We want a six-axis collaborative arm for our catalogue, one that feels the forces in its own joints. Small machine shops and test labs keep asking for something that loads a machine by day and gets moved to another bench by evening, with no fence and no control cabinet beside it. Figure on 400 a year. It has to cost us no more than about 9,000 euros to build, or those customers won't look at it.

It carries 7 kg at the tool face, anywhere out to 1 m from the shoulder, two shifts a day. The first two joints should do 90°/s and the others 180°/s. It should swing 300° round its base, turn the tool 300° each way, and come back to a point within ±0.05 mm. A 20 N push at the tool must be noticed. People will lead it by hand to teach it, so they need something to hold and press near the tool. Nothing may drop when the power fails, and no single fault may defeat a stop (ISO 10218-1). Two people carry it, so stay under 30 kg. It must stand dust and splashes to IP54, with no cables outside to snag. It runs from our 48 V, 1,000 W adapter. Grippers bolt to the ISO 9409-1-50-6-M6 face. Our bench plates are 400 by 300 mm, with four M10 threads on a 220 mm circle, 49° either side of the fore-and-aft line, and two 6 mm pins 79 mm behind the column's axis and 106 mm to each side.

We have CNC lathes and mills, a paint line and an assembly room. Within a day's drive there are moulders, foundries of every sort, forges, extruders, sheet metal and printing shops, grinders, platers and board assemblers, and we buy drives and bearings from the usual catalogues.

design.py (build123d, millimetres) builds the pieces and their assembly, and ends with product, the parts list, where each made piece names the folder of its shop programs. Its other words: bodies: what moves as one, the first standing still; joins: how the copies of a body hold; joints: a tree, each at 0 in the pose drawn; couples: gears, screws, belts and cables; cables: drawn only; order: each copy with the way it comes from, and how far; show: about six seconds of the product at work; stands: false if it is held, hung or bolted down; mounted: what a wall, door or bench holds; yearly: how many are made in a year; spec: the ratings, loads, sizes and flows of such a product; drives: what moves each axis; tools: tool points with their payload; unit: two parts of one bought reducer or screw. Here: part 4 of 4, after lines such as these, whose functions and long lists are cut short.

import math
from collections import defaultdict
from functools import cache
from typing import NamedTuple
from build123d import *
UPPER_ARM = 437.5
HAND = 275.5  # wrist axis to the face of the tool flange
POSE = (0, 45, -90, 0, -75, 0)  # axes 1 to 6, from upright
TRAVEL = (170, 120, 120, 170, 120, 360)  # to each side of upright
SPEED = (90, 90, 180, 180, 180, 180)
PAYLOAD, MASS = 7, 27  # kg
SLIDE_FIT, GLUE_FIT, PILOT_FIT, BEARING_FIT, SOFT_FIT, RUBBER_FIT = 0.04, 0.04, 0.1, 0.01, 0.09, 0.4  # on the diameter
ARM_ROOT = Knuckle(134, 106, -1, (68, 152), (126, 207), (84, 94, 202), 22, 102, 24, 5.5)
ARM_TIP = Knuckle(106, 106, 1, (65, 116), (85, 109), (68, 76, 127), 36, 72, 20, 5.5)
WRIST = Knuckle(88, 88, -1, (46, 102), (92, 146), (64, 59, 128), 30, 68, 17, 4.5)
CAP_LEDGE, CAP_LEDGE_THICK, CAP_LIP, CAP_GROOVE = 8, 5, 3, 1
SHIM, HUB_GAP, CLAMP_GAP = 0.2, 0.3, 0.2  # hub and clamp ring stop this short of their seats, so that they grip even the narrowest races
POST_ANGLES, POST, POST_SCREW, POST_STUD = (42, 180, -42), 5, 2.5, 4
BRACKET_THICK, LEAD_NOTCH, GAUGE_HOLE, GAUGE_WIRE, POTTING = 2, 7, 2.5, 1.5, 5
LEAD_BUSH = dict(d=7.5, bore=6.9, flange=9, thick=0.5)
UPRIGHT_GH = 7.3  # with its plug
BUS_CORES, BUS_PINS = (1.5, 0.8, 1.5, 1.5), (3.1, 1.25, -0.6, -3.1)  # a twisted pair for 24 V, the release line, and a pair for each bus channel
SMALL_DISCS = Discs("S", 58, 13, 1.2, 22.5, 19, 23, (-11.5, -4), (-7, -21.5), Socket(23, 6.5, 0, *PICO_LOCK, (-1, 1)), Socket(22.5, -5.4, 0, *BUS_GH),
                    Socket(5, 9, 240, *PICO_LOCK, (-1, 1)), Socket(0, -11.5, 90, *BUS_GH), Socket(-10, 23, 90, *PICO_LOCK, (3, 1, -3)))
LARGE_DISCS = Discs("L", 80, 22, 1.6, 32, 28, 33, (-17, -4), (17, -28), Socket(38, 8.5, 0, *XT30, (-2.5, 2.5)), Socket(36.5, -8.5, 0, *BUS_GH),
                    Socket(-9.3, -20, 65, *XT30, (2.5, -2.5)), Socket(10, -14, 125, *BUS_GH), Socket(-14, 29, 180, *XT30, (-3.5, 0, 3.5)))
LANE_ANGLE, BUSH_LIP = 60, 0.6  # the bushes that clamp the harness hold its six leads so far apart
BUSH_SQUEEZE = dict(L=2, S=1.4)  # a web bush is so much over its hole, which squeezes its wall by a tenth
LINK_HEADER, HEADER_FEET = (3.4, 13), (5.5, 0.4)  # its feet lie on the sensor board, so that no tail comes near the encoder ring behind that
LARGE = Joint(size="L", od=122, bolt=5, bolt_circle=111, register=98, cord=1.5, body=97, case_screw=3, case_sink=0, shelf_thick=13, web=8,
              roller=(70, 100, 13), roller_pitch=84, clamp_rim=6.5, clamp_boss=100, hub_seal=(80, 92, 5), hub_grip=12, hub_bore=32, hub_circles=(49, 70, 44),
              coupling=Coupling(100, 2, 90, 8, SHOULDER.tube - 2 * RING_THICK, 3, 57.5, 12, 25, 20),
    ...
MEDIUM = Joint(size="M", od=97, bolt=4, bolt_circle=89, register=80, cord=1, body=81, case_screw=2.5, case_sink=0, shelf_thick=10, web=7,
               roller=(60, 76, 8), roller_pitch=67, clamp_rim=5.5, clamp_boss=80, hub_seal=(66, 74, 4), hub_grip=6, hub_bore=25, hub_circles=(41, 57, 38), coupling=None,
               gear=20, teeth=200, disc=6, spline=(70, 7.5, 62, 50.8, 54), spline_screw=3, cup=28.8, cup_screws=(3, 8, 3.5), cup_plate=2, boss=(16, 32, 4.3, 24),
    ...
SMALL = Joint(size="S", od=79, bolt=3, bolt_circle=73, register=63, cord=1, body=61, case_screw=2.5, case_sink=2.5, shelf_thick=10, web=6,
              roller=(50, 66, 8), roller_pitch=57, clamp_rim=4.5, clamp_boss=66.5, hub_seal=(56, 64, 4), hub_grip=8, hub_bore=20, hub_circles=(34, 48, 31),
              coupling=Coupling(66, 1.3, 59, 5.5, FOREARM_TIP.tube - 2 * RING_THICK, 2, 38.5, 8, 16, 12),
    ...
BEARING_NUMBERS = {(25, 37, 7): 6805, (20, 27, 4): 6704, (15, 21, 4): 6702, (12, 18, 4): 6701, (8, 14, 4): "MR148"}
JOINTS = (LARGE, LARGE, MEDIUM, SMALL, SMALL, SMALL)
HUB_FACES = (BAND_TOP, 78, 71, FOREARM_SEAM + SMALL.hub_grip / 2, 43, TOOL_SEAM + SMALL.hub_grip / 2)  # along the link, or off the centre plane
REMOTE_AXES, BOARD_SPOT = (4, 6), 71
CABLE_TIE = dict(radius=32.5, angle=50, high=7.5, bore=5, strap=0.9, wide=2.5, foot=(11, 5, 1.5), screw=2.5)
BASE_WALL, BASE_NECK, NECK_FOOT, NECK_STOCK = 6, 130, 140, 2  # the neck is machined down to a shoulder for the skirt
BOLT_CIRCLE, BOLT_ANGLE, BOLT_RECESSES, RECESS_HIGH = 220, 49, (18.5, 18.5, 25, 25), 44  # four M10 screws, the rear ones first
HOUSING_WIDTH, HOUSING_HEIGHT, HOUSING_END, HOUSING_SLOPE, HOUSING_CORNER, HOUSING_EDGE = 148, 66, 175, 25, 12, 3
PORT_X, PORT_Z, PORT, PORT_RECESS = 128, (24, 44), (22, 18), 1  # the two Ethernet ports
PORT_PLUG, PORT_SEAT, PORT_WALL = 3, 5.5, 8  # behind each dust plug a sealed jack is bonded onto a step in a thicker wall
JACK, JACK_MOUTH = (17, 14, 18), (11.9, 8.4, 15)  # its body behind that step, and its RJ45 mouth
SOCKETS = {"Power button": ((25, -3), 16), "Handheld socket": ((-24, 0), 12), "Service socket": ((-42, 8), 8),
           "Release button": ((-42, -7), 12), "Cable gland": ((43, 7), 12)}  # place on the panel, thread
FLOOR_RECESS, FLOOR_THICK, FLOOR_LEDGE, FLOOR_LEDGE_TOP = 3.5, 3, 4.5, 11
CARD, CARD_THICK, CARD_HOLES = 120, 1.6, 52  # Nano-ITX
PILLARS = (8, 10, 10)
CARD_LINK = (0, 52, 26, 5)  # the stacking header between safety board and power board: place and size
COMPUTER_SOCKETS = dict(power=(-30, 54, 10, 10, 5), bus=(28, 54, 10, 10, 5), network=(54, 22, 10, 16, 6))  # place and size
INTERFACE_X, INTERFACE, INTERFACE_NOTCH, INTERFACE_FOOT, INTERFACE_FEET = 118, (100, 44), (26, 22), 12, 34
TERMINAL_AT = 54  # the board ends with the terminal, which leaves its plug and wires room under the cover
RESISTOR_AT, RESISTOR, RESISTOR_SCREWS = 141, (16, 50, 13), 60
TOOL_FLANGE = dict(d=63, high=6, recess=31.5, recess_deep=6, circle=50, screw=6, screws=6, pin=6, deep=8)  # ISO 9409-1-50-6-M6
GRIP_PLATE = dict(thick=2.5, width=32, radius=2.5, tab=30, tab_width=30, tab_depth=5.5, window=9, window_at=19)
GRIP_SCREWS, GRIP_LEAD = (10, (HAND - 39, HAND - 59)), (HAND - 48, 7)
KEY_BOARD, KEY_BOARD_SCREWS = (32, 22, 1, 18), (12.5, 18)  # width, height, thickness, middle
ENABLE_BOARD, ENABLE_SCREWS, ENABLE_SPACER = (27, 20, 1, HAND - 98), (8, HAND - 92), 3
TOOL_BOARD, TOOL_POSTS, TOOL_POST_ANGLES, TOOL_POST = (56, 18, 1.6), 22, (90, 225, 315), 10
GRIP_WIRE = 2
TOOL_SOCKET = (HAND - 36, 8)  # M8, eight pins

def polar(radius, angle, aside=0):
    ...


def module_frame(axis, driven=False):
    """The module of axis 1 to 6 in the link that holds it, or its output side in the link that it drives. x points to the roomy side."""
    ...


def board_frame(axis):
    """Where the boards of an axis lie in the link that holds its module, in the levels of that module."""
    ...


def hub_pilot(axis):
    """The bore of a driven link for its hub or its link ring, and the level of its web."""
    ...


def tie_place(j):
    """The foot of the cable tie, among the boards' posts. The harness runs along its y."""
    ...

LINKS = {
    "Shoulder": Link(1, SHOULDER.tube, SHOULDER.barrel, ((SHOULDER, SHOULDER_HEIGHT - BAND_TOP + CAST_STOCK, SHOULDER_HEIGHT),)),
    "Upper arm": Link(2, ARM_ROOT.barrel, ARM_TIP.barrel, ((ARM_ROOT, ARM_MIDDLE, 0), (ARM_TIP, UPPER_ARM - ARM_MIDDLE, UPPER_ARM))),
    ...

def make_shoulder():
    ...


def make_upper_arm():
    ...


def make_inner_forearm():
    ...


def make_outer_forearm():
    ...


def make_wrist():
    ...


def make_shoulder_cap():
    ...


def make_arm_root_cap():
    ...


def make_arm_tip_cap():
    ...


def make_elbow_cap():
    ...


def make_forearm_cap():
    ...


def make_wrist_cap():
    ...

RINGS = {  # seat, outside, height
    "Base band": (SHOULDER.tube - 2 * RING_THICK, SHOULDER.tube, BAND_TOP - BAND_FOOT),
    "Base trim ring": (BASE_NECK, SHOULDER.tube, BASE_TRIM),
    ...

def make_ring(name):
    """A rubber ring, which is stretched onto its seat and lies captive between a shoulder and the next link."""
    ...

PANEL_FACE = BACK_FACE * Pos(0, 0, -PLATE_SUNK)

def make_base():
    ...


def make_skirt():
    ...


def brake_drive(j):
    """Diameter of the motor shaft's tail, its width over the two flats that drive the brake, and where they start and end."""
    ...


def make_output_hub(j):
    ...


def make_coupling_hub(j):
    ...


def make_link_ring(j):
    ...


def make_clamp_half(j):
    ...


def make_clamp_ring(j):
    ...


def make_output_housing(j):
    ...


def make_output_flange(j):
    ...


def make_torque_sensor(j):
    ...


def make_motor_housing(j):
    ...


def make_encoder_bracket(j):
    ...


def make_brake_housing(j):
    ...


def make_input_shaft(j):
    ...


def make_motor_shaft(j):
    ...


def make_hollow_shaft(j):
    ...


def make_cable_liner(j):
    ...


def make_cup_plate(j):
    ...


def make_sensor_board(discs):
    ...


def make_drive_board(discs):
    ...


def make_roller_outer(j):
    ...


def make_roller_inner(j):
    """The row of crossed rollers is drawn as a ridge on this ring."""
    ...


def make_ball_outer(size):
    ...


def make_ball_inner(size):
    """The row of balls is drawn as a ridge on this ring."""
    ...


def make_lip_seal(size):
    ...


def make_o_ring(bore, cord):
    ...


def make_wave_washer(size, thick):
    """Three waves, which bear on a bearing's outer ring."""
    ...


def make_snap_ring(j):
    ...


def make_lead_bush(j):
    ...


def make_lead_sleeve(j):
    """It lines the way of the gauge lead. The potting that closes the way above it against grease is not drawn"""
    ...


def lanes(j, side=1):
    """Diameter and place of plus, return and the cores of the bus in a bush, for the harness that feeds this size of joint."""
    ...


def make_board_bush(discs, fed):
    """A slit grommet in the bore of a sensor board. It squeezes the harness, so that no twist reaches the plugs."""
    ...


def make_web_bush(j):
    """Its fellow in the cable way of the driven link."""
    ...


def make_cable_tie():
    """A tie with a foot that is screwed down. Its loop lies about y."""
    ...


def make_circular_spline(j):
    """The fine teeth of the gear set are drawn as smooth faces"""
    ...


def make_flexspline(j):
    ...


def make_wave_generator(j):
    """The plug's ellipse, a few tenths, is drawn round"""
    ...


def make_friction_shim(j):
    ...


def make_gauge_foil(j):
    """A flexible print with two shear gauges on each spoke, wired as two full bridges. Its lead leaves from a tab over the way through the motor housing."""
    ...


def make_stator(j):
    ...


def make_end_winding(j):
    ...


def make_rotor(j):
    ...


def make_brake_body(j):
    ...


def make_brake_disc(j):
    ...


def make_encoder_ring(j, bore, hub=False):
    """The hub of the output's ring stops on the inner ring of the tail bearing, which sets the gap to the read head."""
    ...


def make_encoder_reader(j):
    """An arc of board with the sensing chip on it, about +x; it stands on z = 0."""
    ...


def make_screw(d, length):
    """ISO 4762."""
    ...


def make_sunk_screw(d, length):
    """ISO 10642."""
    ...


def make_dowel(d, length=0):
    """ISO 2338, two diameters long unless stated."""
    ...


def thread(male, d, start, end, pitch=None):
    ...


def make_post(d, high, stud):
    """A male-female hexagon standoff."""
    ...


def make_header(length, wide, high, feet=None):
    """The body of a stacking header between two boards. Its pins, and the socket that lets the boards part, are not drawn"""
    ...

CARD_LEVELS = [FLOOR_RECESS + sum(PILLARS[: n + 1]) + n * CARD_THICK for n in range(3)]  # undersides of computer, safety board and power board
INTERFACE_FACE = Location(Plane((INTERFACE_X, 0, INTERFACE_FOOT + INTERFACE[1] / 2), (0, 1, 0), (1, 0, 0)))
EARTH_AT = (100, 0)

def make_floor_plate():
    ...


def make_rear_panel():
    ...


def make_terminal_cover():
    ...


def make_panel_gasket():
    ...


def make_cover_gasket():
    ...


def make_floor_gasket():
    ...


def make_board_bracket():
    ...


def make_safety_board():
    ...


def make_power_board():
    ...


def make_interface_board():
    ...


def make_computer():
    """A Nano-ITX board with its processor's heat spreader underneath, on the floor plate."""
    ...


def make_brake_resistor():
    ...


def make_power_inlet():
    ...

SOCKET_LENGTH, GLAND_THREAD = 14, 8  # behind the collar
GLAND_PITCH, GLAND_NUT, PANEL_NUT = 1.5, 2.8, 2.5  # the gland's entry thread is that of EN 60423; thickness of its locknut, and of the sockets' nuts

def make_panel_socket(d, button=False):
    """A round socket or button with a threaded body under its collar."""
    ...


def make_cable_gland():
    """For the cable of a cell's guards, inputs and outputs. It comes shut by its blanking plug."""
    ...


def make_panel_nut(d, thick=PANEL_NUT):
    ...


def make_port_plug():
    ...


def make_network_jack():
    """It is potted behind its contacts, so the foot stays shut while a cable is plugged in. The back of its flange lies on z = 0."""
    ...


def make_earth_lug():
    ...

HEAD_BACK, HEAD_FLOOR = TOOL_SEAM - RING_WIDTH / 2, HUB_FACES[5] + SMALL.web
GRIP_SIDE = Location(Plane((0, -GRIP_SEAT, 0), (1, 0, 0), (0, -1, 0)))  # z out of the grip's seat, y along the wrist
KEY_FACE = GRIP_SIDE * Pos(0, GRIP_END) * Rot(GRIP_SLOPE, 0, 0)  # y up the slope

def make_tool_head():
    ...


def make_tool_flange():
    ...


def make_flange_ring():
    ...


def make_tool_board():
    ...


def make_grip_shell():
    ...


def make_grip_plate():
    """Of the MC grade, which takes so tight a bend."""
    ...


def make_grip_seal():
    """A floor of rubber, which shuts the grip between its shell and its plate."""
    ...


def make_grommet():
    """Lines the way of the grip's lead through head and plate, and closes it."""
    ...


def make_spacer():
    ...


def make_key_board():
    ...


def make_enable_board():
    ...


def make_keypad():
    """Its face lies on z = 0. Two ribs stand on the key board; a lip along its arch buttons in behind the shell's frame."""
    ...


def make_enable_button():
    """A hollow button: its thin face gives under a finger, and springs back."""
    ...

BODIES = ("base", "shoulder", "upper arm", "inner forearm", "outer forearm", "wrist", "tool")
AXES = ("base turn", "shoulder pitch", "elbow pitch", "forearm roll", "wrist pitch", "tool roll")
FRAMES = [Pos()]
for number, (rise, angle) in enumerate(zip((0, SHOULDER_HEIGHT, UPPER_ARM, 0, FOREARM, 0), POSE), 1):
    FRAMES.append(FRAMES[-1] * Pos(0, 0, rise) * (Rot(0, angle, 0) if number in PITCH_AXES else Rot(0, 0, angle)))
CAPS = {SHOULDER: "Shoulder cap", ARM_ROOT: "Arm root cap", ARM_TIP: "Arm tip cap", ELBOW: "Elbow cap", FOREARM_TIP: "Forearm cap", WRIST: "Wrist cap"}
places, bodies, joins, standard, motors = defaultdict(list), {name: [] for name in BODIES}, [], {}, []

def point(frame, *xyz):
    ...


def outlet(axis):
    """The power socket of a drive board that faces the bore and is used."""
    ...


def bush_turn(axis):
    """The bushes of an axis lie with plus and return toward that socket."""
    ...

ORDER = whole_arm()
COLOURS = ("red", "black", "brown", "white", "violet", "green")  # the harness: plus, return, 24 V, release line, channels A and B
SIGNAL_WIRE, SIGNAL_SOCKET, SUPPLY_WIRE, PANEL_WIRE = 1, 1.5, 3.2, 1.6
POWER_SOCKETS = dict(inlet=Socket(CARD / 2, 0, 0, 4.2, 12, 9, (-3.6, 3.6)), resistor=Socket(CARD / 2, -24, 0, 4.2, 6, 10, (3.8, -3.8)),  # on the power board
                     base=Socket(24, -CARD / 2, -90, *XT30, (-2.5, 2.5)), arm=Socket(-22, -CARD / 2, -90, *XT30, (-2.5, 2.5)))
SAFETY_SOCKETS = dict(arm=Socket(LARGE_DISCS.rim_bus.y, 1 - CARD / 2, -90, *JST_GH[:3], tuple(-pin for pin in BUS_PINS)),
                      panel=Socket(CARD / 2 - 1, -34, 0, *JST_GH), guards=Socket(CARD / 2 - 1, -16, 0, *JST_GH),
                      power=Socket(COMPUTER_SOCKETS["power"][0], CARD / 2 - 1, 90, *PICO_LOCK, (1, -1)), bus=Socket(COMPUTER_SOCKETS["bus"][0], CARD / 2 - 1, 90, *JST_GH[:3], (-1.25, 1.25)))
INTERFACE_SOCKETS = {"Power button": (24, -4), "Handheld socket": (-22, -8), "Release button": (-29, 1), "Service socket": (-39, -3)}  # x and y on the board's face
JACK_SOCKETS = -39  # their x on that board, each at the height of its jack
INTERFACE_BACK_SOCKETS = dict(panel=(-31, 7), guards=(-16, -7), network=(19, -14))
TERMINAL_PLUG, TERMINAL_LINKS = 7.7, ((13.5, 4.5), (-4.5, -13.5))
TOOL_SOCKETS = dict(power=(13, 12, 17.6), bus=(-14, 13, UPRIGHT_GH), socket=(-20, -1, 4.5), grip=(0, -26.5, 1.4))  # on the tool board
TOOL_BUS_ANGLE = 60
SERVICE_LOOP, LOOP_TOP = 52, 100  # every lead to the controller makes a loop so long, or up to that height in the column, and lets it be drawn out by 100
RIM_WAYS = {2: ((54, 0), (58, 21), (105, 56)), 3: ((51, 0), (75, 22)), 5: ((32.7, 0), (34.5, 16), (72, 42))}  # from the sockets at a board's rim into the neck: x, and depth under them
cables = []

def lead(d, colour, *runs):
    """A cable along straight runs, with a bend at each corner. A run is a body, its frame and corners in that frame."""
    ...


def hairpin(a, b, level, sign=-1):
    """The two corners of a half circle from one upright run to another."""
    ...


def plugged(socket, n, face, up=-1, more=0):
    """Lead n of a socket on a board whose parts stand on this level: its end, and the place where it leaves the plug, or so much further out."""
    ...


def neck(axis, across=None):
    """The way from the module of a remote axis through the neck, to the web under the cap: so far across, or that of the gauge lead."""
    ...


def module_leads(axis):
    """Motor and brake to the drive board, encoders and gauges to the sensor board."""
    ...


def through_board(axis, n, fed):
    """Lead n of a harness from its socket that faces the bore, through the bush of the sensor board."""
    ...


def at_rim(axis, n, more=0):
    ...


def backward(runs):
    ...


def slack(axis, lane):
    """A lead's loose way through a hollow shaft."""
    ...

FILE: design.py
def harness(axis):
    """From a drive board through the hollow shaft of its axis, and through the next link to the next board. Its leads are loose high-flex cores without a jacket,
    so each takes the twist by itself between the two clamps."""
    j, fed, holder, body, frame = JOINTS[axis - 1], JOINTS[min(axis, 5)], BODIES[axis - 1], BODIES[axis], FRAMES[axis]
    shaft = FRAMES[axis - 1] * module_frame(axis) * bush_turn(axis)
    for n, (d, lane) in list(enumerate(lanes(fed, math.copysign(1, outlet(axis).pins[0]))))[axis == 6:]:  # the tool takes no 48 V
        if axis in REMOTE_AXES:  # round the boards to the cable tie, and through the neck
            boards, (end, corner), t = FRAMES[axis - 1] * board_frame(axis), at_rim(axis, n, 3.8), CABLE_TIE
            x, z = polar((t["bore"] - d) / 2 - 0.05, 150 + LANE_ANGLE * n)
            runs = [(holder, boards, end, at_rim(axis, n)[1], corner, Vector(corner) + Vector(3.7, 7.2)), (holder, boards * tie_place(j), (x, 2.5, t["high"] + z), (x, -7, t["high"] + z)),
                    *backward([neck(axis, -5 - 1.7 * n)]), (holder, shaft, (*lane, j.tail - 7))]
        elif axis == 1 and n < 2:  # straight from the power board
            power, socket = CARD_LEVELS[2] + CARD_THICK, POWER_SOCKETS["arm"]
            end, (x, y, z) = plugged(socket, n, power, 1, 14.5)
            low, (lx, ly, _) = power + 10, (shaft * Pos(lane)).position
            runs = [(holder, Pos(), end, plugged(socket, n, power, 1)[1], (x, y, z), (x - 27, y + 41, LOOP_TOP), (x - 7, y + 31, LOOP_TOP), (x - 7, y + 31, low), (lx, ly, low)), (holder, shaft, (*lane, j.back + 4))]
        else:
            runs = through_board(axis, n, fed)
        runs += slack(axis, lane)
        if axis + 1 in REMOTE_AXES:
            lead(d, COLOURS[n], *runs, *backward(through_board(axis + 1, n, fed)))
            continue
        web = hub_pilot(axis)[1] + j.web
        runs.append((body, shaft, (*lane, web - 1)))
        if axis == 6:
            x, y, high = TOOL_SOCKETS["power" if n == 1 else "bus"]
            dx, dy = (-1.5, 0) if n == 1 else polar(-BUS_PINS[n - 2], TOOL_BUS_ANGLE)
            plug, top = (x + dx, y + dy), HEAD_FLOOR + TOOL_POST + TOOL_BOARD[2] + high
            runs.append((body, frame, *hairpin(tuple((frame.inverse() * shaft * Pos(lane)).position)[:2], plug, top, 1), (*plug, top), (*plug, top - high / 2)))
        else:
            end, plug = at_rim(axis + 1, n)
            runs.append((body, shaft, (*lane, web + 10)))
            if axis == 2:  # between the web and the cap into the neck, and along the tube
                gap = (HUB_FACES[1] + j.web + ARM_ROOT.rim - CAP_LEDGE_THICK) / 2
                runs.append((body, frame, (end[1], -gap, ARM_ROOT.barrel / 2 + 8), (end[1], 0, ARM_ROOT.outer[1]), (end[1], 0, UPPER_ARM - ARM_TIP.inner[1] - 15)))
            runs.append((body, frame * module_frame(axis + 1), *((x - n / 3, end[1] * (0.6 if deep else 1), end[2] + deep) for x, deep in RIM_WAYS[axis + 1][::-1]), plug, end))
        lead(d, COLOURS[n], *runs)


def foot_leads():
    here, power, safety = ("base", Pos()), CARD_LEVELS[2] + CARD_THICK, CARD_LEVELS[1] + CARD_THICK
    behind = lambda across, up=0: ("base", PANEL_FACE, (across, up, -SOCKET_LENGTH), (across, up, -SOCKET_LENGTH - 8.7))
    notch, face = INTERFACE_FOOT + INTERFACE[1] - INTERFACE_NOTCH[1] / 2, INTERFACE_X + CARD_THICK
    for n, s in enumerate((-1, 1)):
        end, (x, y, z) = plugged(POWER_SOCKETS["inlet"], n, power, 1, 12 - 2 * s)
        far, side = x + 24 + 4 * s, SERVICE_LOOP + 2 * s
        lead(SUPPLY_WIRE, COLOURS[n], behind(y), (*here, (face + 3, y, z), (far, y, z), (far, side, z), (x, side, z), (x, y, z), plugged(POWER_SOCKETS["inlet"], n, power, 1)[1], end))
        (end, (x, y, z)), lane, lug = plugged(POWER_SOCKETS["resistor"], n, power, 1, 10), -s * 4 - 15, FLOOR_RECESS + 4
        lead(2, "white", (*here, (RESISTOR_AT - RESISTOR[0] / 2, lane, lug), (x, lane, lug), (x, y, z), plugged(POWER_SOCKETS["resistor"], n, power, 1)[1], end))
    lug, x = FLOOR_RECESS + 2.4, EARTH_AT[0]
    lead(2.4, "green", behind(0, 6), (*here, (face + 6, 0, notch + 2), (x + 7, 0, notch + 2), (x + 7, -SERVICE_LOOP, notch + 2), (x - 28, -SERVICE_LOOP, lug + 6), (x - 28, 0, lug), (x - 11, 0, lug)))
    for n, (d, _) in enumerate(lanes(LARGE)):  # to the drive board of axis 1
        socket, pin, level = (POWER_SOCKETS["base"], n, power) if n < 2 else (SAFETY_SOCKETS["arm"], n - 2, safety)
        start, corner = plugged(socket, pin, level, 1, 12)
        (end, plug), turn_in = at_rim(1, n), module_frame(1) * Pos(at_rim(1, n, 8.5 if n < 2 else 15)[1])
        x, y, _ = turn_in.position
        lead(d, COLOURS[n], (*here, start, plugged(socket, pin, level, 1)[1], corner, (x + (20 if n < 2 else -22), y, LOOP_TOP), (x, y, LOOP_TOP), turn_in.position), ("base", module_frame(1), plug, end))
    for n, (name, (y, up)) in enumerate(INTERFACE_SOCKETS.items()):  # their loops lie under the roof
        (across, high), z, roof = SOCKETS[name][0], INTERFACE_FOOT + INTERFACE[1] / 2 + up, HOUSING_HEIGHT - BASE_WALL - 8.5 + 1.8 * n
        near, side = face + UPRIGHT_GH + 5.5, across - math.copysign(SERVICE_LOOP, across)
        lead(PANEL_WIRE, "grey", behind(across, high), (*here, (near + 10, across, roof), (near + 10, side, roof), (near, side, roof), (near, y, roof), (near, y, z), (face + 4.5, y, z)))
    for z in PORT_Z:
        rear, near, far = -HOUSING_WIDTH / 2 + PORT_SEAT + JACK[2], face + UPRIGHT_GH + 3, face + UPRIGHT_GH + 13
        lead(PANEL_WIRE, "blue", (*here, *((x, y, z) for x, y in ((PORT_X, rear), (PORT_X, rear + 5.5), (far, rear + 5.5), (far, JACK_SOCKETS + SERVICE_LOOP), (near, JACK_SOCKETS + SERVICE_LOOP), (near, JACK_SOCKETS), (face + 4.5, JACK_SOCKETS)))))
    for row in (2, 5):  # four links in the terminal's plug close the loops of emergency stop and protective stop until a cell's own are wired in through the gland
        for ends in TERMINAL_LINKS:
            (a, b), z, out = ends, CARD_THICK + row, TERMINAL_AT + TERMINAL_PLUG + 4.5
            lead(SIGNAL_WIRE, "yellow", ("base", INTERFACE_FACE, (TERMINAL_AT - 6, a, z), (out, a, z), (out, b, z), (TERMINAL_AT - 6, b, z)))
    computer, (x, y, long, _, high) = CARD_LEVELS[0] + CARD_THICK, COMPUTER_SOCKETS["network"]
    ends = {name: plugged(SAFETY_SOCKETS[name], 0, safety, 1)[0] for name in ("panel", "guards")} | dict(network=(x + long / 2, y, computer + high / 2))
    for name, (x, y, z) in ends.items():
        spot = INTERFACE_BACK_SOCKETS[name]
        lead(3, "grey", ("base", INTERFACE_FACE, (*spot, -4.5), (*spot, -20)), (*here, (x + 14, y, z), (x, y, z)))
    for name, colours in (("power", COLOURS[:2]), ("bus", COLOURS[4:])):  # 12 V and both bus channels, from the safety board down to the computer's own sockets
        _, y, _, deep, high = COMPUTER_SOCKETS[name]
        for n, colour in enumerate(colours):
            end, corner = plugged(SAFETY_SOCKETS[name], n, safety, 1, 6)
            lead(BUS_CORES[0], colour, (*here, end, corner, (*corner[:2], computer + high / 2), (corner[0], y + deep / 2, computer + high / 2)))


def head_leads():
    here, side, board = ("tool", FRAMES[6]), ("tool", FRAMES[6] * GRIP_SIDE), HEAD_FLOOR + TOOL_POST + TOOL_BOARD[2]
    (x, y, high), (gx, gy, up), enable = TOOL_SOCKETS["socket"], TOOL_SOCKETS["grip"], GRIP_PLATE["thick"] + ENABLE_SPACER + ENABLE_BOARD[2] + SIGNAL_SOCKET
    back = WRIST.tube / 2 - 1 - SOCKET_LENGTH
    lead(2, "grey", (*here, (x, y, board + high), (x, y, TOOL_SOCKET[0]), (0, y, TOOL_SOCKET[0]), (0, back, TOOL_SOCKET[0])))
    lead(GRIP_WIRE, "grey", (*here, (gx, gy, board + up)), (*side, (gx, board + up, enable - 3 * GRIP_WIRE), (gx, board + up, enable), (gx, ENABLE_BOARD[3] + ENABLE_BOARD[1] / 2, enable)))
    lead(0.5, "orange", (*side, (0, ENABLE_BOARD[3] - ENABLE_BOARD[1] / 2 + 1, enable - 0.5)),
         ("tool", FRAMES[6] * KEY_FACE, (0, KEY_BOARD[3], -GRIP_PLATE["tab_depth"] - 5.9), (0, KEY_BOARD[3], -GRIP_PLATE["tab_depth"])))


# Supply rails. Pin 1 of every supply plug is minus.
# - 48 V, 21 A: the mains adapter, through the M23 inlet (XT60, 25 A fuse) to the power board. The adapter lies outside; its earth goes by the green wire to the floor plate.
#   The precharge resistor and its bypass relay lie ahead of two stop relays in series, so either of these alone cuts the drives off. Behind them, three fused branches:
#   10 A for axis 1 (XT30); 15 A for axes 2 to 6 (XT30, the red and black wires of the harness, 1.5 mm2); 4 A slow for the chopper and the braking resistor.
#   The drive board of the elbow hands it on to the three wrist drives behind a fuse of 5 A (Pico-Lock, 0.5 mm2).
# - 24 V, 4 A: a converter on the power board, ahead of the relays, for the safety board, and behind a fuse of 2 A for the panel and the terminal (its user supply 1 A).
#   24 V (2 A fuse), the release line (1 A fuse) and both bus channels run in the thin cores of the harness, so sensors and tool (1 A fuse) stay alive when the drives are cut.
# All their current returns by the black wire. The bus is two channels of CAN FD
# - 12 V, 2 A: a converter on the power board, through the card header and a fuse on the safety board, and by a red and a black lead to the computer's own supply socket.
#   A violet and a green pair take both bus channels from the safety board to the computer's own CAN socket.
# - 5 V, 0.5 A, and 3.3 V for each of its two channels: regulators on each sensor board.
# Each of the six joints has a controller on bus A and a monitor on bus B. The monitor has its own gauge bridge and converter, hears both encoders, and alone gives ALLOW.
# - motor: three phase wires to the bridge on its drive board (13 A peak on axes 1 to 3, MR30; 6 A on axes 4 to 6, Pico-Lock). Without ALLOW its gate drivers have no supply.
# - brake: red and black to the drive board; it closes without current. The controller's switch chops the 48 V to 24 V, 0.5 A, in series with the monitor's switch,
#   and both read the coil's voltage back. With the drives cut off, the release button of the rear panel feeds the coils with 24 V while it is held,
#   and the keys of the grip open one brake at a time.
# - motor encoder, output encoder (grey) and the two gauge bridges (orange, screened): a lead each to the sensor board
# Stop circuit: each controller of the safety board sends its own test pulses, through 120 ohm and a fuse of 50 mA, to its contact of the handheld's stop button and
# enabling device (by the handheld's socket), and of the cell's emergency stop and protective stop (by the terminal, which also has two safety outputs).
# At a stop that board halts the drives, drops the bypass relay and then both stop relays, which so break 1 A at most; before each start it tests each for a welded
# contact by the voltages between and behind them.
# Power button, service socket and Ethernet jacks: leads to the interface board. Enabling buttons and keys: enable board, tool board, bus. There is no fan.
foot_leads()
for number in range(1, len(JOINTS) + 1):
    module_leads(number)
    harness(number)
head_leads()


def made(name, material, finish):
    return {name: {"folder": name.lower().replace(" ", "_"), "material": material, "finish": finish}}


def bought(name, what, material, finish, **more):
    return {name: {"bought": what, "material": material, "finish": finish, **more}}


def ball_bearing(size, grams):
    """Those of the motors have the wider clearance, part of which their press fits take up."""
    suffix = "2RS C3" if size in (j.ball for j in JOINTS) else "2RS"
    name, what = f"Bearing {BEARING_NUMBERS[size]}", "thin section ball bearing {} {}, {} x {} x {}".format(BEARING_NUMBERS[size], suffix, *size)
    return bought(name + " outer", what, "bearing steel 100Cr6", "steel", grams=grams[0]) | bought(name + " inner", what, "bearing steel 100Cr6", "steel", grams=grams[1])


def module_pieces(j):
    g, s = j.grams, j.size
    series = "standard" if j is SMALL else "high-torque"
    gear = f"strain wave reducer, cup component set {j.gear}, {j.teeth // 2} to 1, {j.gear_torque[1]} N m peak, {series} series, with a solid plug bored to {j.ball[0]}"
    motor = f"frameless torque motor {j.motor[0]} x {j.motor[1]}, 48 V, {j.motor_torque} N m, wound for {j.motor_speed} rpm and {j.motor_amps} A"
    roller = "crossed roller bearing {} x {} x {}".format(*j.roller)
    brake = f"spring-applied ring brake {j.brake[0]} x {j.brake[1]}, 24 V, {j.brake_torque} N m, its disc {j.brake_flats} JS7 over the flats"
    kinds = [*(made(f"{name} {s}", "aluminium 6061-T6", "black anodised aluminium") for name in ("Output housing", "Motor housing", "Encoder bracket", "Brake housing")),
             *(made(f"{name} {s}", "aluminium 7075-T6", "aluminium") for name in ("Output flange", "Clamp ring", "Torque sensor")),
             made(f"Output hub {s}", "aluminium 7075-T6", "dark grey anodised aluminium"),
             *(made(f"{name} {s}", "alloy steel 42CrMo4", "steel") for name in ("Input shaft", "Motor shaft")),
             made(f"Hollow shaft {s}", "stainless steel 304", "stainless steel"), made(f"Cup plate {s}", "stainless steel 304", "stainless steel"), made(f"Cable liner {s}", "PTFE", "white plastic"),
             made(f"Sensor board {j.discs.size}", "FR4", "green plastic"), made(f"Drive board {j.discs.size}", "FR4", "green plastic"),
             ball_bearing(j.ball, g["ball"]), ball_bearing(j.tail_ball, g["tail_ball"]),
             bought(f"Roller bearing outer {s}", roller, "bearing steel 100Cr6", "steel", grams=g["roller"][0]),
             bought(f"Roller bearing inner {s}", roller, "bearing steel 100Cr6", "steel", grams=g["roller"][1]),
             bought(f"Circular spline {s}", gear, "ductile iron", "steel", grams=g["spline"]),
             bought(f"Flexspline {s}", gear, "alloy steel 42CrMo4", "steel", grams=g["cup"]),
             bought(f"Wave generator {s}", gear, "bearing steel 100Cr6", "steel", grams=g["wave"]),
             bought(f"Friction shim {s}", f"diamond-coated friction shim {j.boss[1]} x {SHIM}", "spring steel", "blackened steel"),
             bought(f"Gauge foil {s}", f"two strain gauge full bridges on one foil, 1 kohm, 5 V, with a screened lead, for a hub of {2 * j.spoke_root:g}", "PET", "#c8821e plastic"),
             bought(f"Stator {s}", motor, "electrical steel M270-35A", "steel", grams=round(0.8 * g["stator"])),
             bought(f"End winding {s}", motor, "copper", "copper", grams=round(0.1 * g["stator"])),
             bought(f"Rotor {s}", motor, "mild steel S235", "nickel", grams=g["rotor"]),
             bought(f"Brake body {s}", brake, "mild steel S235", "zinc steel", grams=g["brake"]),
             bought(f"Brake disc {s}", brake, "stainless steel 420", "blackened steel"),
             bought(f"Motor encoder ring {s}", f"magnetic encoder ring, absolute, bore {brake_drive(j)[0]}", "stainless steel 430", "blackened steel"),
             bought(f"Output encoder ring {s}", f"magnetic encoder ring, absolute, bore {j.tail_ball[0]}", "stainless steel 430", "blackened steel"),
             bought(f"Encoder reader {s}", f"magnetic encoder read head, 19 bit, BiSS, 5 V, for rings of {2 * j.reader_circle - 4.6:.0f}", "FR4", "green plastic", grams=2),
             bought(f"Hub seal {s}", "rotary shaft seal {} x {} x {}, NBR".format(*j.hub_seal), "rubber NBR", "black rubber"),
             bought(f"Shaft seal {s}", "rotary shaft seal {} x {} x {}, FKM".format(*j.shaft_seal), "rubber FKM", "brown rubber"),
             bought(f"Nose seal {s}", "rotary shaft seal {} x {} x {}, FKM".format(*j.nose_seal), "rubber FKM", "brown rubber"),
             bought(f"Snap ring {s}", f"snap ring SW {j.ball[0]} for shafts, {j.snap_ring[1]} thick", "spring steel", "blackened steel", flexible=True),
             bought(f"Wave washer {s}", f"bearing preload wave washer for a bore of {j.ball[1]}, {j.wave_thick} thick, 2 high when free", "spring steel", "blackened steel", flexible=True),
             bought(f"Lead bush {s}", f"flanged cable grommet for a hole of {LEAD_BUSH['d']} in a wall of {j.back_wall}", "silicone", "white rubber"),
             bought(f"Lead sleeve {s}", f"PVC sleeve {GAUGE_HOLE - PILOT_FIT:g} x {GAUGE_WIRE + PILOT_FIT:g}, cut to {j.gauge_room - POTTING - j.back:g}", "PVC", "black plastic"),
             bought(f"Board bush {s}", f"slit grommet for six leads, for a hole of {j.discs.bore} in a board of {j.discs.thick}", "rubber EPDM", "black rubber"),
             bought(f"Web bush {s}", f"slit sealing insert for six leads, {j.hub_bore + BUSH_SQUEEZE[s]} x {j.web - 1}", "rubber EPDM", "black rubber") if s in BUSH_SQUEEZE else {},
             {f"O-ring {s}": {"bought": f"ORING {j.register}x{j.cord}"}}]
    return {name: entry for kind in kinds for name, entry in kind.items()}


SILVER = "#c9cacc paint"
KINDS = [*(made(name, "aluminium A356", SILVER) for name in ("Base", *LINKS)),  # the foundry ages them to T6
         *(made(name, "PC-ABS", SILVER) for name in (*CAPS.values(), "Skirt", "Grip shell")),
         *(made(name, "foam" if "gasket" in name else "rubber EPDM", "#c8141e rubber" if "trim" in name else "black rubber") for name in (*RINGS, "Panel gasket", "Cover gasket", "Grip seal", "Enable button")),
         made("Keypad", "silicone", "#1e1e20 rubber"), made("Tool head", "aluminium 6061-T6", SILVER), made("Tool flange", "aluminium 7075-T6", "aluminium"),
         made("Flange ring", "aluminium 6061-T6", "aluminium"),
         *(made(name, "aluminium 5052-H32", SILVER) for name in ("Rear panel", "Terminal cover")),
         made("Floor plate", "aluminium 5052-H32", "aluminium"), made("Board bracket", "stainless steel 304", "stainless steel"), made("Grip plate", "structural steel S355", "zinc steel"),
         *(made(f"{name} board", "FR4", "green plastic") for name in ("Safety", "Power", "Interface", "Tool", "Enable", "Key")),
         *(module_pieces(j) for j in (LARGE, MEDIUM, SMALL)),
         *(made(f"{name} {j.size}", "aluminium 7075-T6", finish) for j in (LARGE, SMALL)
           for name, finish in (("Coupling hub", "dark grey anodised aluminium"), ("Link ring", "dark grey anodised aluminium"), ("Clamp half", "aluminium"))),
         made("Floor gasket", "rubber EPDM", "black rubber"),
         bought("Computer", "Nano-ITX computer 12 V 15 W with heat spreader, a 12 V socket, and headers for Ethernet and two CAN FD channels", "FR4", "green plastic", grams=260),
         bought("Braking resistor", "braking resistor 4.7 ohm 50 W in an aluminium case, with a thermal fuse of 150 C", "aluminium 6063-T6", "aluminium", grams=30),
         bought("Power inlet", "M23 flange socket, six poles, 48 V 28 A", "zinc", "nickel", grams=55),
         bought("Power button", "latching push button M16, lit red, 24 V 2 A", "stainless steel 304", "stainless steel", grams=14, threads=[thread(True, 16, 0, -SOCKET_LENGTH)]),
         bought("Release button", "momentary push button M12, 24 V 2 A", "stainless steel 304", "stainless steel", grams=8, threads=[thread(True, 12, 0, -SOCKET_LENGTH)]),
         bought("Cable gland", f"cable gland M12 x {GLAND_PITCH}, IP68, with blanking plug", "brass C360", "nickel", grams=12, threads=[thread(True, 12, 0, -GLAND_THREAD, GLAND_PITCH)]),
         bought("Gland nut", f"thin panel nut M12 x {GLAND_PITCH}, {GLAND_NUT} thick", "brass C360", "nickel", threads=[thread(False, 12, 0, GLAND_NUT, GLAND_PITCH)]),
         bought("Cable tie", "cable tie 2.5 wide with a screw foot for M2.5", "PA6", "black plastic"),
         bought("Handheld socket", "M9 panel socket, eight poles, 24 V, for the stop and enabling device", "brass C360", "nickel", grams=10, threads=[thread(True, 12, 0, -SOCKET_LENGTH)]),
         *(bought(name, "M8 panel socket, eight poles, 30 V 1.5 A", "brass C360", "nickel", grams=6, threads=[thread(True, 8, 0, -SOCKET_LENGTH)]) for name in ("Service socket", "Tool socket")),
         bought("Network jack", "RJ45 panel jack, potted to IP67 mated or open, with a lead", "PBT-GF30", "black plastic", grams=8),
         bought("Port plug", "dust plug for an RJ45 port", "silicone", "#b4b5b7 rubber"), bought("Earth lug", "ring terminal M3, 2.5 mm2", "copper", "tin"),
         bought("Spacer", f"round spacer for M2, 4 x {ENABLE_SPACER}", "brass C360", "brass"),
         bought("Grommet", f"slit cable grommet for a hole of {GRIP_LEAD[1]} and a lead of {GRIP_WIRE}", "rubber EPDM", "black rubber"),
         bought("Joint header", "surface-mount board-to-board header, 2 x 10, pitch 1.27, 5 high", "PA6", "black plastic"),
         bought("Card header", "board-to-board header, 2 x 10, pitch 2.54, 10 high", "PA6", "black plastic"), standard]


def pose(*angles):
    """A pose counted from upright, as the joints' values."""
    return {name: angle - drawn for name, angle, drawn in zip(AXES, angles, POSE)}


if __name__ == "__main__":
    assembly = Compound(children=[
        *[at * make_base() for at in places["Base"]],  # Base
        *[at * make_shoulder() for at in places["Shoulder"]],  # Shoulder
        *[at * make_upper_arm() for at in places["Upper arm"]],  # Upper arm
        *[at * make_inner_forearm() for at in places["Inner forearm"]],  # Inner forearm
        *[at * make_outer_forearm() for at in places["Outer forearm"]],  # Outer forearm
        *[at * make_wrist() for at in places["Wrist"]],  # Wrist
        *[at * make_shoulder_cap() for at in places["Shoulder cap"]],  # Shoulder cap
        *[at * make_arm_root_cap() for at in places["Arm root cap"]],  # Arm root cap
        *[at * make_arm_tip_cap() for at in places["Arm tip cap"]],  # Arm tip cap
        *[at * make_elbow_cap() for at in places["Elbow cap"]],  # Elbow cap

        *[at * make_forearm_cap() for at in places["Forearm cap"]],  # Forearm cap
        *[at * make_wrist_cap() for at in places["Wrist cap"]],  # Wrist cap
        *[at * make_skirt() for at in places["Skirt"]],  # Skirt
        *[at * make_grip_shell() for at in places["Grip shell"]],  # Grip shell
        *[at * make_ring("Base band") for at in places["Base band"]],  # Base band
        *[at * make_ring("Base trim ring") for at in places["Base trim ring"]],  # Base trim ring
        *[at * make_ring("Shoulder ring") for at in places["Shoulder ring"]],  # Shoulder ring
        *[at * make_ring("Elbow ring") for at in places["Elbow ring"]],  # Elbow ring
        *[at * make_ring("Forearm ring") for at in places["Forearm ring"]],  # Forearm ring
        *[at * make_ring("Wrist ring") for at in places["Wrist ring"]],  # Wrist ring
        *[at * make_ring("Wrist trim ring") for at in places["Wrist trim ring"]],  # Wrist trim ring
        *[at * make_panel_gasket() for at in places["Panel gasket"]],  # Panel gasket
        *[at * make_cover_gasket() for at in places["Cover gasket"]],  # Cover gasket
        *[at * make_grip_seal() for at in places["Grip seal"]],  # Grip seal
        *[at * make_enable_button() for at in places["Enable button"]],  # Enable button
        *[at * make_keypad() for at in places["Keypad"]],  # Keypad
        *[at * make_tool_head() for at in places["Tool head"]],  # Tool head
        *[at * make_tool_flange() for at in places["Tool flange"]],  # Tool flange
        *[at * make_flange_ring() for at in places["Flange ring"]],  # Flange ring
        *[at * make_rear_panel() for at in places["Rear panel"]],  # Rear panel
        *[at * make_terminal_cover() for at in places["Terminal cover"]],  # Terminal cover
        *[at * make_floor_plate() for at in places["Floor plate"]],  # Floor plate
        *[at * make_board_bracket() for at in places["Board bracket"]],  # Board bracket
        *[at * make_grip_plate() for at in places["Grip plate"]],  # Grip plate
        *[at * make_safety_board() for at in places["Safety board"]],  # Safety board
        *[at * make_power_board() for at in places["Power board"]],  # Power board
        *[at * make_interface_board() for at in places["Interface board"]],  # Interface board
        *[at * make_tool_board() for at in places["Tool board"]],  # Tool board
        *[at * make_enable_board() for at in places["Enable board"]],  # Enable board
        *[at * make_key_board() for at in places["Key board"]],  # Key board
        *[at * make_output_housing(LARGE) for at in places["Output housing L"]],  # Output housing L
        *[at * make_motor_housing(LARGE) for at in places["Motor housing L"]],  # Motor housing L
        *[at * make_encoder_bracket(LARGE) for at in places["Encoder bracket L"]],  # Encoder bracket L
        *[at * make_brake_housing(LARGE) for at in places["Brake housing L"]],  # Brake housing L
        *[at * make_output_flange(LARGE) for at in places["Output flange L"]],  # Output flange L
        *[at * make_clamp_ring(LARGE) for at in places["Clamp ring L"]],  # Clamp ring L
        *[at * make_torque_sensor(LARGE) for at in places["Torque sensor L"]],  # Torque sensor L
        *[at * make_output_hub(LARGE) for at in places["Output hub L"]],  # Output hub L
        *[at * make_input_shaft(LARGE) for at in places["Input shaft L"]],  # Input shaft L
        *[at * make_motor_shaft(LARGE) for at in places["Motor shaft L"]],  # Motor shaft L
        *[at * make_hollow_shaft(LARGE) for at in places["Hollow shaft L"]],  # Hollow shaft L
        *[at * make_cup_plate(LARGE) for at in places["Cup plate L"]],  # Cup plate L
        *[at * make_cable_liner(LARGE) for at in places["Cable liner L"]],  # Cable liner L
        *[at * make_sensor_board(LARGE_DISCS) for at in places["Sensor board L"]],  # Sensor board L
        *[at * make_drive_board(LARGE_DISCS) for at in places["Drive board L"]],  # Drive board L
        *[at * make_ball_outer(LARGE.ball) for at in places["Bearing 6805 outer"]],  # Bearing 6805 outer
        *[at * make_ball_inner(LARGE.ball) for at in places["Bearing 6805 inner"]],  # Bearing 6805 inner
        *[at * make_ball_outer(SMALL.ball) for at in places["Bearing 6702 outer"]],  # Bearing 6702 outer
        *[at * make_ball_inner(SMALL.ball) for at in places["Bearing 6702 inner"]],  # Bearing 6702 inner
        *[at * make_roller_outer(LARGE) for at in places["Roller bearing outer L"]],  # Roller bearing outer L
        *[at * make_roller_inner(LARGE) for at in places["Roller bearing inner L"]],  # Roller bearing inner L
        *[at * make_circular_spline(LARGE) for at in places["Circular spline L"]],  # Circular spline L
        *[at * make_flexspline(LARGE) for at in places["Flexspline L"]],  # Flexspline L
        *[at * make_wave_generator(LARGE) for at in places["Wave generator L"]],  # Wave generator L
        *[at * make_friction_shim(LARGE) for at in places["Friction shim L"]],  # Friction shim L
        *[at * make_gauge_foil(LARGE) for at in places["Gauge foil L"]],  # Gauge foil L
        *[at * make_stator(LARGE) for at in places["Stator L"]],  # Stator L
        *[at * make_end_winding(LARGE) for at in places["End winding L"]],  # End winding L
        *[at * make_rotor(LARGE) for at in places["Rotor L"]],  # Rotor L
        *[at * make_brake_body(LARGE) for at in places["Brake body L"]],  # Brake body L
        *[at * make_brake_disc(LARGE) for at in places["Brake disc L"]],  # Brake disc L
        *[at * make_encoder_ring(LARGE, brake_drive(LARGE)[0]) for at in places["Motor encoder ring L"]],  # Motor encoder ring L
        *[at * make_encoder_ring(LARGE, LARGE.tail_ball[0] + GLUE_FIT, hub=True) for at in places["Output encoder ring L"]],  # Output encoder ring L
        *[at * make_encoder_reader(LARGE) for at in places["Encoder reader L"]],  # Encoder reader L
        *[at * make_lip_seal(LARGE.hub_seal) for at in places["Hub seal L"]],  # Hub seal L
        *[at * make_lip_seal(LARGE.shaft_seal) for at in places["Shaft seal L"]],  # Shaft seal L
        *[at * make_lip_seal(LARGE.nose_seal) for at in places["Nose seal L"]],  # Nose seal L
        *[at * make_snap_ring(LARGE) for at in places["Snap ring L"]],  # Snap ring L
        *[at * make_wave_washer(LARGE.ball, LARGE.wave_thick) for at in places["Wave washer L"]],  # Wave washer L
        *[at * make_lead_bush(LARGE) for at in places["Lead bush L"]],  # Lead bush L
        *[at * make_lead_sleeve(LARGE) for at in places["Lead sleeve L"]],  # Lead sleeve L
        *[at * make_board_bush(LARGE_DISCS, LARGE) for at in places["Board bush L"]],  # Board bush L
        *[at * make_web_bush(LARGE) for at in places["Web bush L"]],  # Web bush L
        *[at * make_o_ring(LARGE.register, LARGE.cord) for at in places["O-ring L"]],  # O-ring L
        *[at * make_output_housing(MEDIUM) for at in places["Output housing M"]],  # Output housing M
        *[at * make_motor_housing(MEDIUM) for at in places["Motor housing M"]],  # Motor housing M
        *[at * make_encoder_bracket(MEDIUM) for at in places["Encoder bracket M"]],  # Encoder bracket M
        *[at * make_brake_housing(MEDIUM) for at in places["Brake housing M"]],  # Brake housing M
        *[at * make_output_flange(MEDIUM) for at in places["Output flange M"]],  # Output flange M
        *[at * make_clamp_ring(MEDIUM) for at in places["Clamp ring M"]],  # Clamp ring M
        *[at * make_torque_sensor(MEDIUM) for at in places["Torque sensor M"]],  # Torque sensor M
        *[at * make_output_hub(MEDIUM) for at in places["Output hub M"]],  # Output hub M
        *[at * make_input_shaft(MEDIUM) for at in places["Input shaft M"]],  # Input shaft M
        *[at * make_motor_shaft(MEDIUM) for at in places["Motor shaft M"]],  # Motor shaft M
        *[at * make_hollow_shaft(MEDIUM) for at in places["Hollow shaft M"]],  # Hollow shaft M
        *[at * make_cup_plate(MEDIUM) for at in places["Cup plate M"]],  # Cup plate M
        *[at * make_cable_liner(MEDIUM) for at in places["Cable liner M"]],  # Cable liner M
        *[at * make_ball_outer(MEDIUM.ball) for at in places["Bearing 6704 outer"]],  # Bearing 6704 outer
        *[at * make_ball_inner(MEDIUM.ball) for at in places["Bearing 6704 inner"]],  # Bearing 6704 inner
        *[at * make_ball_outer(MEDIUM.tail_ball) for at in places["Bearing 6701 outer"]],  # Bearing 6701 outer
        *[at * make_ball_inner(MEDIUM.tail_ball) for at in places["Bearing 6701 inner"]],  # Bearing 6701 inner
        *[at * make_roller_outer(MEDIUM) for at in places["Roller bearing outer M"]],  # Roller bearing outer M
        *[at * make_roller_inner(MEDIUM) for at in places["Roller bearing inner M"]],  # Roller bearing inner M
        *[at * make_circular_spline(MEDIUM) for at in places["Circular spline M"]],  # Circular spline M
        *[at * make_flexspline(MEDIUM) for at in places["Flexspline M"]],  # Flexspline M
        *[at * make_wave_generator(MEDIUM) for at in places["Wave generator M"]],  # Wave generator M
        *[at * make_friction_shim(MEDIUM) for at in places["Friction shim M"]],  # Friction shim M
        *[at * make_gauge_foil(MEDIUM) for at in places["Gauge foil M"]],  # Gauge foil M
        *[at * make_stator(MEDIUM) for at in places["Stator M"]],  # Stator M
        *[at * make_end_winding(MEDIUM) for at in places["End winding M"]],  # End winding M
        *[at * make_rotor(MEDIUM) for at in places["Rotor M"]],  # Rotor M
        *[at * make_brake_body(MEDIUM) for at in places["Brake body M"]],  # Brake body M
        *[at * make_brake_disc(MEDIUM) for at in places["Brake disc M"]],  # Brake disc M
        *[at * make_encoder_ring(MEDIUM, brake_drive(MEDIUM)[0]) for at in places["Motor encoder ring M"]],  # Motor encoder ring M
        *[at * make_encoder_ring(MEDIUM, MEDIUM.tail_ball[0] + GLUE_FIT, hub=True) for at in places["Output encoder ring M"]],  # Output encoder ring M
        *[at * make_encoder_reader(MEDIUM) for at in places["Encoder reader M"]],  # Encoder reader M
        *[at * make_lip_seal(MEDIUM.hub_seal) for at in places["Hub seal M"]],  # Hub seal M
        *[at * make_lip_seal(MEDIUM.shaft_seal) for at in places["Shaft seal M"]],  # Shaft seal M
        *[at * make_lip_seal(MEDIUM.nose_seal) for at in places["Nose seal M"]],  # Nose seal M
        *[at * make_snap_ring(MEDIUM) for at in places["Snap ring M"]],  # Snap ring M
        *[at * make_wave_washer(MEDIUM.ball, MEDIUM.wave_thick) for at in places["Wave washer M"]],  # Wave washer M
        *[at * make_lead_bush(MEDIUM) for at in places["Lead bush M"]],  # Lead bush M
        *[at * make_lead_sleeve(MEDIUM) for at in places["Lead sleeve M"]],  # Lead sleeve M
        *[at * make_board_bush(LARGE_DISCS, SMALL) for at in places["Board bush M"]],  # Board bush M
        *[at * make_o_ring(MEDIUM.register, MEDIUM.cord) for at in places["O-ring M"]],  # O-ring M
        *[at * make_output_housing(SMALL) for at in places["Output housing S"]],  # Output housing S
        *[at * make_motor_housing(SMALL) for at in places["Motor housing S"]],  # Motor housing S
        *[at * make_encoder_bracket(SMALL) for at in places["Encoder bracket S"]],  # Encoder bracket S
        *[at * make_brake_housing(SMALL) for at in places["Brake housing S"]],  # Brake housing S
        *[at * make_output_flange(SMALL) for at in places["Output flange S"]],  # Output flange S
        *[at * make_clamp_ring(SMALL) for at in places["Clamp ring S"]],  # Clamp ring S
        *[at * make_torque_sensor(SMALL) for at in places["Torque sensor S"]],  # Torque sensor S
        *[at * make_output_hub(SMALL) for at in places["Output hub S"]],  # Output hub S
        *[at * make_input_shaft(SMALL) for at in places["Input shaft S"]],  # Input shaft S
        *[at * make_motor_shaft(SMALL) for at in places["Motor shaft S"]],  # Motor shaft S
        *[at * make_hollow_shaft(SMALL) for at in places["Hollow shaft S"]],  # Hollow shaft S
        *[at * make_cup_plate(SMALL) for at in places["Cup plate S"]],  # Cup plate S
        *[at * make_cable_liner(SMALL) for at in places["Cable liner S"]],  # Cable liner S
        *[at * make_sensor_board(SMALL_DISCS) for at in places["Sensor board S"]],  # Sensor board S
        *[at * make_drive_board(SMALL_DISCS) for at in places["Drive board S"]],  # Drive board S
        *[at * make_ball_outer(SMALL.tail_ball) for at in places["Bearing MR148 outer"]],  # Bearing MR148 outer
        *[at * make_ball_inner(SMALL.tail_ball) for at in places["Bearing MR148 inner"]],  # Bearing MR148 inner
        *[at * make_roller_outer(SMALL) for at in places["Roller bearing outer S"]],  # Roller bearing outer S
        *[at * make_roller_inner(SMALL) for at in places["Roller bearing inner S"]],  # Roller bearing inner S
        *[at * make_circular_spline(SMALL) for at in places["Circular spline S"]],  # Circular spline S
        *[at * make_flexspline(SMALL) for at in places["Flexspline S"]],  # Flexspline S
        *[at * make_wave_generator(SMALL) for at in places["Wave generator S"]],  # Wave generator S
        *[at * make_friction_shim(SMALL) for at in places["Friction shim S"]],  # Friction shim S
        *[at * make_gauge_foil(SMALL) for at in places["Gauge foil S"]],  # Gauge foil S
        *[at * make_stator(SMALL) for at in places["Stator S"]],  # Stator S
        *[at * make_end_winding(SMALL) for at in places["End winding S"]],  # End winding S
        *[at * make_rotor(SMALL) for at in places["Rotor S"]],  # Rotor S
        *[at * make_brake_body(SMALL) for at in places["Brake body S"]],  # Brake body S
        *[at * make_brake_disc(SMALL) for at in places["Brake disc S"]],  # Brake disc S
        *[at * make_encoder_ring(SMALL, brake_drive(SMALL)[0]) for at in places["Motor encoder ring S"]],  # Motor encoder ring S
        *[at * make_encoder_ring(SMALL, SMALL.tail_ball[0] + GLUE_FIT, hub=True) for at in places["Output encoder ring S"]],  # Output encoder ring S
        *[at * make_encoder_reader(SMALL) for at in places["Encoder reader S"]],  # Encoder reader S
        *[at * make_lip_seal(SMALL.hub_seal) for at in places["Hub seal S"]],  # Hub seal S
        *[at * make_lip_seal(SMALL.shaft_seal) for at in places["Shaft seal S"]],  # Shaft seal S
        *[at * make_lip_seal(SMALL.nose_seal) for at in places["Nose seal S"]],  # Nose seal S
        *[at * make_snap_ring(SMALL) for at in places["Snap ring S"]],  # Snap ring S
        *[at * make_wave_washer(SMALL.ball, SMALL.wave_thick) for at in places["Wave washer S"]],  # Wave washer S
        *[at * make_lead_bush(SMALL) for at in places["Lead bush S"]],  # Lead bush S
        *[at * make_lead_sleeve(SMALL) for at in places["Lead sleeve S"]],  # Lead sleeve S
        *[at * make_board_bush(SMALL_DISCS, SMALL) for at in places["Board bush S"]],  # Board bush S
        *[at * make_web_bush(SMALL) for at in places["Web bush S"]],  # Web bush S
        *[at * make_o_ring(SMALL.register, SMALL.cord) for at in places["O-ring S"]],  # O-ring S
        *[at * make_coupling_hub(LARGE) for at in places["Coupling hub L"]],  # Coupling hub L
        *[at * make_link_ring(LARGE) for at in places["Link ring L"]],  # Link ring L
        *[at * make_clamp_half(LARGE) for at in places["Clamp half L"]],  # Clamp half L
        *[at * make_coupling_hub(SMALL) for at in places["Coupling hub S"]],  # Coupling hub S
        *[at * make_link_ring(SMALL) for at in places["Link ring S"]],  # Link ring S
        *[at * make_clamp_half(SMALL) for at in places["Clamp half S"]],  # Clamp half S
        *[at * make_floor_gasket() for at in places["Floor gasket"]],  # Floor gasket
        *[at * make_computer() for at in places["Computer"]],  # Computer
        *[at * make_brake_resistor() for at in places["Braking resistor"]],  # Braking resistor
        *[at * make_power_inlet() for at in places["Power inlet"]],  # Power inlet
        *[at * make_panel_socket(16, button=True) for at in places["Power button"]],  # Power button
        *[at * make_panel_socket(12, button=True) for at in places["Release button"]],  # Release button
        *[at * make_cable_gland() for at in places["Cable gland"]],  # Cable gland
        *[at * make_panel_nut(12, GLAND_NUT) for at in places["Gland nut"]],  # Gland nut
        *[at * make_cable_tie() for at in places["Cable tie"]],  # Cable tie
        *[at * make_panel_socket(12) for at in places["Handheld socket"]],  # Handheld socket
        *[at * make_panel_socket(8) for at in places["Service socket"]],  # Service socket
        *[at * make_panel_socket(TOOL_SOCKET[1]) for at in places["Tool socket"]],  # Tool socket
        *[at * make_network_jack() for at in places["Network jack"]],  # Network jack
        *[at * make_port_plug() for at in places["Port plug"]],  # Port plug
        *[at * make_earth_lug() for at in places["Earth lug"]],  # Earth lug
        *[at * make_spacer() for at in places["Spacer"]],  # Spacer
        *[at * make_grommet() for at in places["Grommet"]],  # Grommet
        *[at * make_header(*LINK_HEADER, POST, HEADER_FEET) for at in places["Joint header"]],  # Joint header
        *[at * make_header(*CARD_LINK[2:], PILLARS[1]) for at in places["Card header"]],  # Card header
        *[at * make_dowel(2, 8) for at in places["Dowel 2x8"]],  # Dowel 2x8
        *[at * make_dowel(3) for at in places["Dowel 3"]],  # Dowel 3
        *[at * make_dowel(3, 12) for at in places["Dowel 3x12"]],  # Dowel 3x12
        *[at * make_dowel(3, 14) for at in places["Dowel 3x14"]],  # Dowel 3x14
        *[at * make_dowel(4) for at in places["Dowel 4"]],  # Dowel 4
        *[at * make_dowel(5) for at in places["Dowel 5"]],  # Dowel 5
        *[at * make_dowel(5, 20) for at in places["Dowel 5x20"]],  # Dowel 5x20
        *[at * make_o_ring(71.5, 1) for at in places["O-ring 71.5x1"]],  # O-ring 71.5x1
        *[at * make_o_ring(81.5, 1) for at in places["O-ring 81.5x1"]],  # O-ring 81.5x1
        *[at * make_o_ring(89.5, 1) for at in places["O-ring 89.5x1"]],  # O-ring 89.5x1
        *[at * make_o_ring(117.5, 1) for at in places["O-ring 117.5x1"]],  # O-ring 117.5x1
        *[at * make_panel_nut(8) for at in places["Panel nut M8"]],  # Panel nut M8
        *[at * make_panel_nut(12) for at in places["Panel nut M12"]],  # Panel nut M12
        *[at * make_panel_nut(16) for at in places["Panel nut M16"]],  # Panel nut M16
        *[at * make_screw(2, 3) for at in places["Screw M2x3"]],  # Screw M2x3
        *[at * make_screw(2, 4) for at in places["Screw M2x4"]],  # Screw M2x4
        *[at * make_screw(2, 6) for at in places["Screw M2x6"]],  # Screw M2x6
        *[at * make_screw(2, 8) for at in places["Screw M2x8"]],  # Screw M2x8
        *[at * make_screw(2.5, 4) for at in places["Screw M2.5x4"]],  # Screw M2.5x4
        *[at * make_screw(2.5, 5) for at in places["Screw M2.5x5"]],  # Screw M2.5x5
        *[at * make_screw(2.5, 6) for at in places["Screw M2.5x6"]],  # Screw M2.5x6
        *[at * make_screw(2.5, 10) for at in places["Screw M2.5x10"]],  # Screw M2.5x10
        *[at * make_screw(2.5, 20) for at in places["Screw M2.5x20"]],  # Screw M2.5x20
        *[at * make_screw(2.5, 25) for at in places["Screw M2.5x25"]],  # Screw M2.5x25
        *[at * make_screw(3, 4) for at in places["Screw M3x4"]],  # Screw M3x4
        *[at * make_screw(3, 5) for at in places["Screw M3x5"]],  # Screw M3x5
        *[at * make_screw(3, 6) for at in places["Screw M3x6"]],  # Screw M3x6
        *[at * make_screw(3, 8) for at in places["Screw M3x8"]],  # Screw M3x8
        *[at * make_screw(3, 10) for at in places["Screw M3x10"]],  # Screw M3x10
        *[at * make_screw(3, 12) for at in places["Screw M3x12"]],  # Screw M3x12
        *[at * make_screw(3, 16) for at in places["Screw M3x16"]],  # Screw M3x16
        *[at * make_screw(3, 25) for at in places["Screw M3x25"]],  # Screw M3x25
        *[at * make_screw(3, 55) for at in places["Screw M3x55"]],  # Screw M3x55
        *[at * make_screw(3, 65) for at in places["Screw M3x65"]],  # Screw M3x65
        *[at * make_screw(4, 14) for at in places["Screw M4x14"]],  # Screw M4x14
        *[at * make_screw(4, 16) for at in places["Screw M4x16"]],  # Screw M4x16
        *[at * make_screw(4, 18) for at in places["Screw M4x18"]],  # Screw M4x18
        *[at * make_screw(4, 60) for at in places["Screw M4x60"]],  # Screw M4x60
        *[at * make_screw(4, 70) for at in places["Screw M4x70"]],  # Screw M4x70
        *[at * make_screw(5, 12) for at in places["Screw M5x12"]],  # Screw M5x12
        *[at * make_screw(5, 18) for at in places["Screw M5x18"]],  # Screw M5x18
        *[at * make_screw(5, 25) for at in places["Screw M5x25"]],  # Screw M5x25
        *[at * make_screw(5, 75) for at in places["Screw M5x75"]],  # Screw M5x75
        *[at * make_screw(5, 85) for at in places["Screw M5x85"]],  # Screw M5x85
        *[at * make_post(2.5, 5, 4) for at in places["Standoff M2.5x5"]],  # Standoff M2.5x5
        *[at * make_post(2.5, 10, 4) for at in places["Standoff M2.5x10"]],  # Standoff M2.5x10
        *[at * make_post(3, 8, 3) for at in places["Standoff M3x8"]],  # Standoff M3x8
        *[at * make_post(3, 10, 6) for at in places["Standoff M3x10"]],  # Standoff M3x10
        *[at * make_sunk_screw(3, 6) for at in places["Sunk screw M3x6"]],  # Sunk screw M3x6
        *[at * make_sunk_screw(3, 8) for at in places["Sunk screw M3x8"]],  # Sunk screw M3x8
        *[at * make_sunk_screw(4, 10) for at in places["Sunk screw M4x10"]],  # Sunk screw M4x10
    ])

product = {
    "name": "Six-axis torque-sensing collaborative arm, 7 kg",
    "yearly": 400,
    "pieces": {name: entry for kind in KINDS for name, entry in kind.items()},
    "bodies": bodies,
    "joins": joins,
    "joints": [*({"name": name, "type": "hinge", "on": BODIES[n], "moves": BODIES[n + 1], "at": m["at"], "axis": m["axis"], "range": [-TRAVEL[n] - POSE[n], TRAVEL[n] - POSE[n]]}
                 for n, (name, m) in enumerate(zip(AXES, motors))),
               *({"name": f"motor {n + 1}", "type": "hinge", "on": BODIES[n], "moves": f"rotor {n + 1}", "at": m["at"], "axis": m["axis"]} for n, m in enumerate(motors))],
    # The flexspline stands still, so the circular spline, with two teeth more, turns the same way as the motor.
    "couples": [{"follows": f"motor {n + 1}", "drive": name, "ratio": j.teeth // 2 + 1, "between": [m["plug"], m["spline"]], "unit": True} for n, (name, j, m) in enumerate(zip(AXES, JOINTS, motors))],
    # Rated is what motor and gear bear as a mean. Stretched out level with the full load, shoulder and elbow hold 153 and 75 N m:
    "drives": [{"joint": name, "by": [m["stator"], m["rotor"]], "rated": j.torque[0], "peak": j.torque[1], "speed": speed, "brake": True} for name, j, m, speed in zip(AXES, JOINTS, motors, SPEED)],
    "tools": [{"on": "Tool flange-1", "at": point(FRAMES[6], 0, 0, HAND), "payload_kg": PAYLOAD}],
    "cables": cables,
    "order": ORDER,
    "show": [{"move": pose(35, -35, -85, 0, -60, 0), "seconds": 1.2}, {"move": pose(35, -52, -88, 0, -40, 0), "seconds": 0.6},
             {"move": pose(35, -20, -70, 0, -90, 0), "seconds": 0.7}, {"move": pose(100, -15, -60, 85, -60, 180), "seconds": 1.2},
             {"move": pose(170, -52, -88, 0, -40, 360), "seconds": 1.3}, {"move": pose(*POSE), "seconds": 2}],
    "stands": False,
    "mounted": ["Base-1"],
    "spec": {"grams": 1000 * MASS, "volts": 48, "watts": 1000, "ip": 54, "mates": [["Base-1", f"PCD {BOLT_CIRCLE}"], ["Tool flange-1", f"PCD {TOOL_FLANGE['circle']}"]]},
}
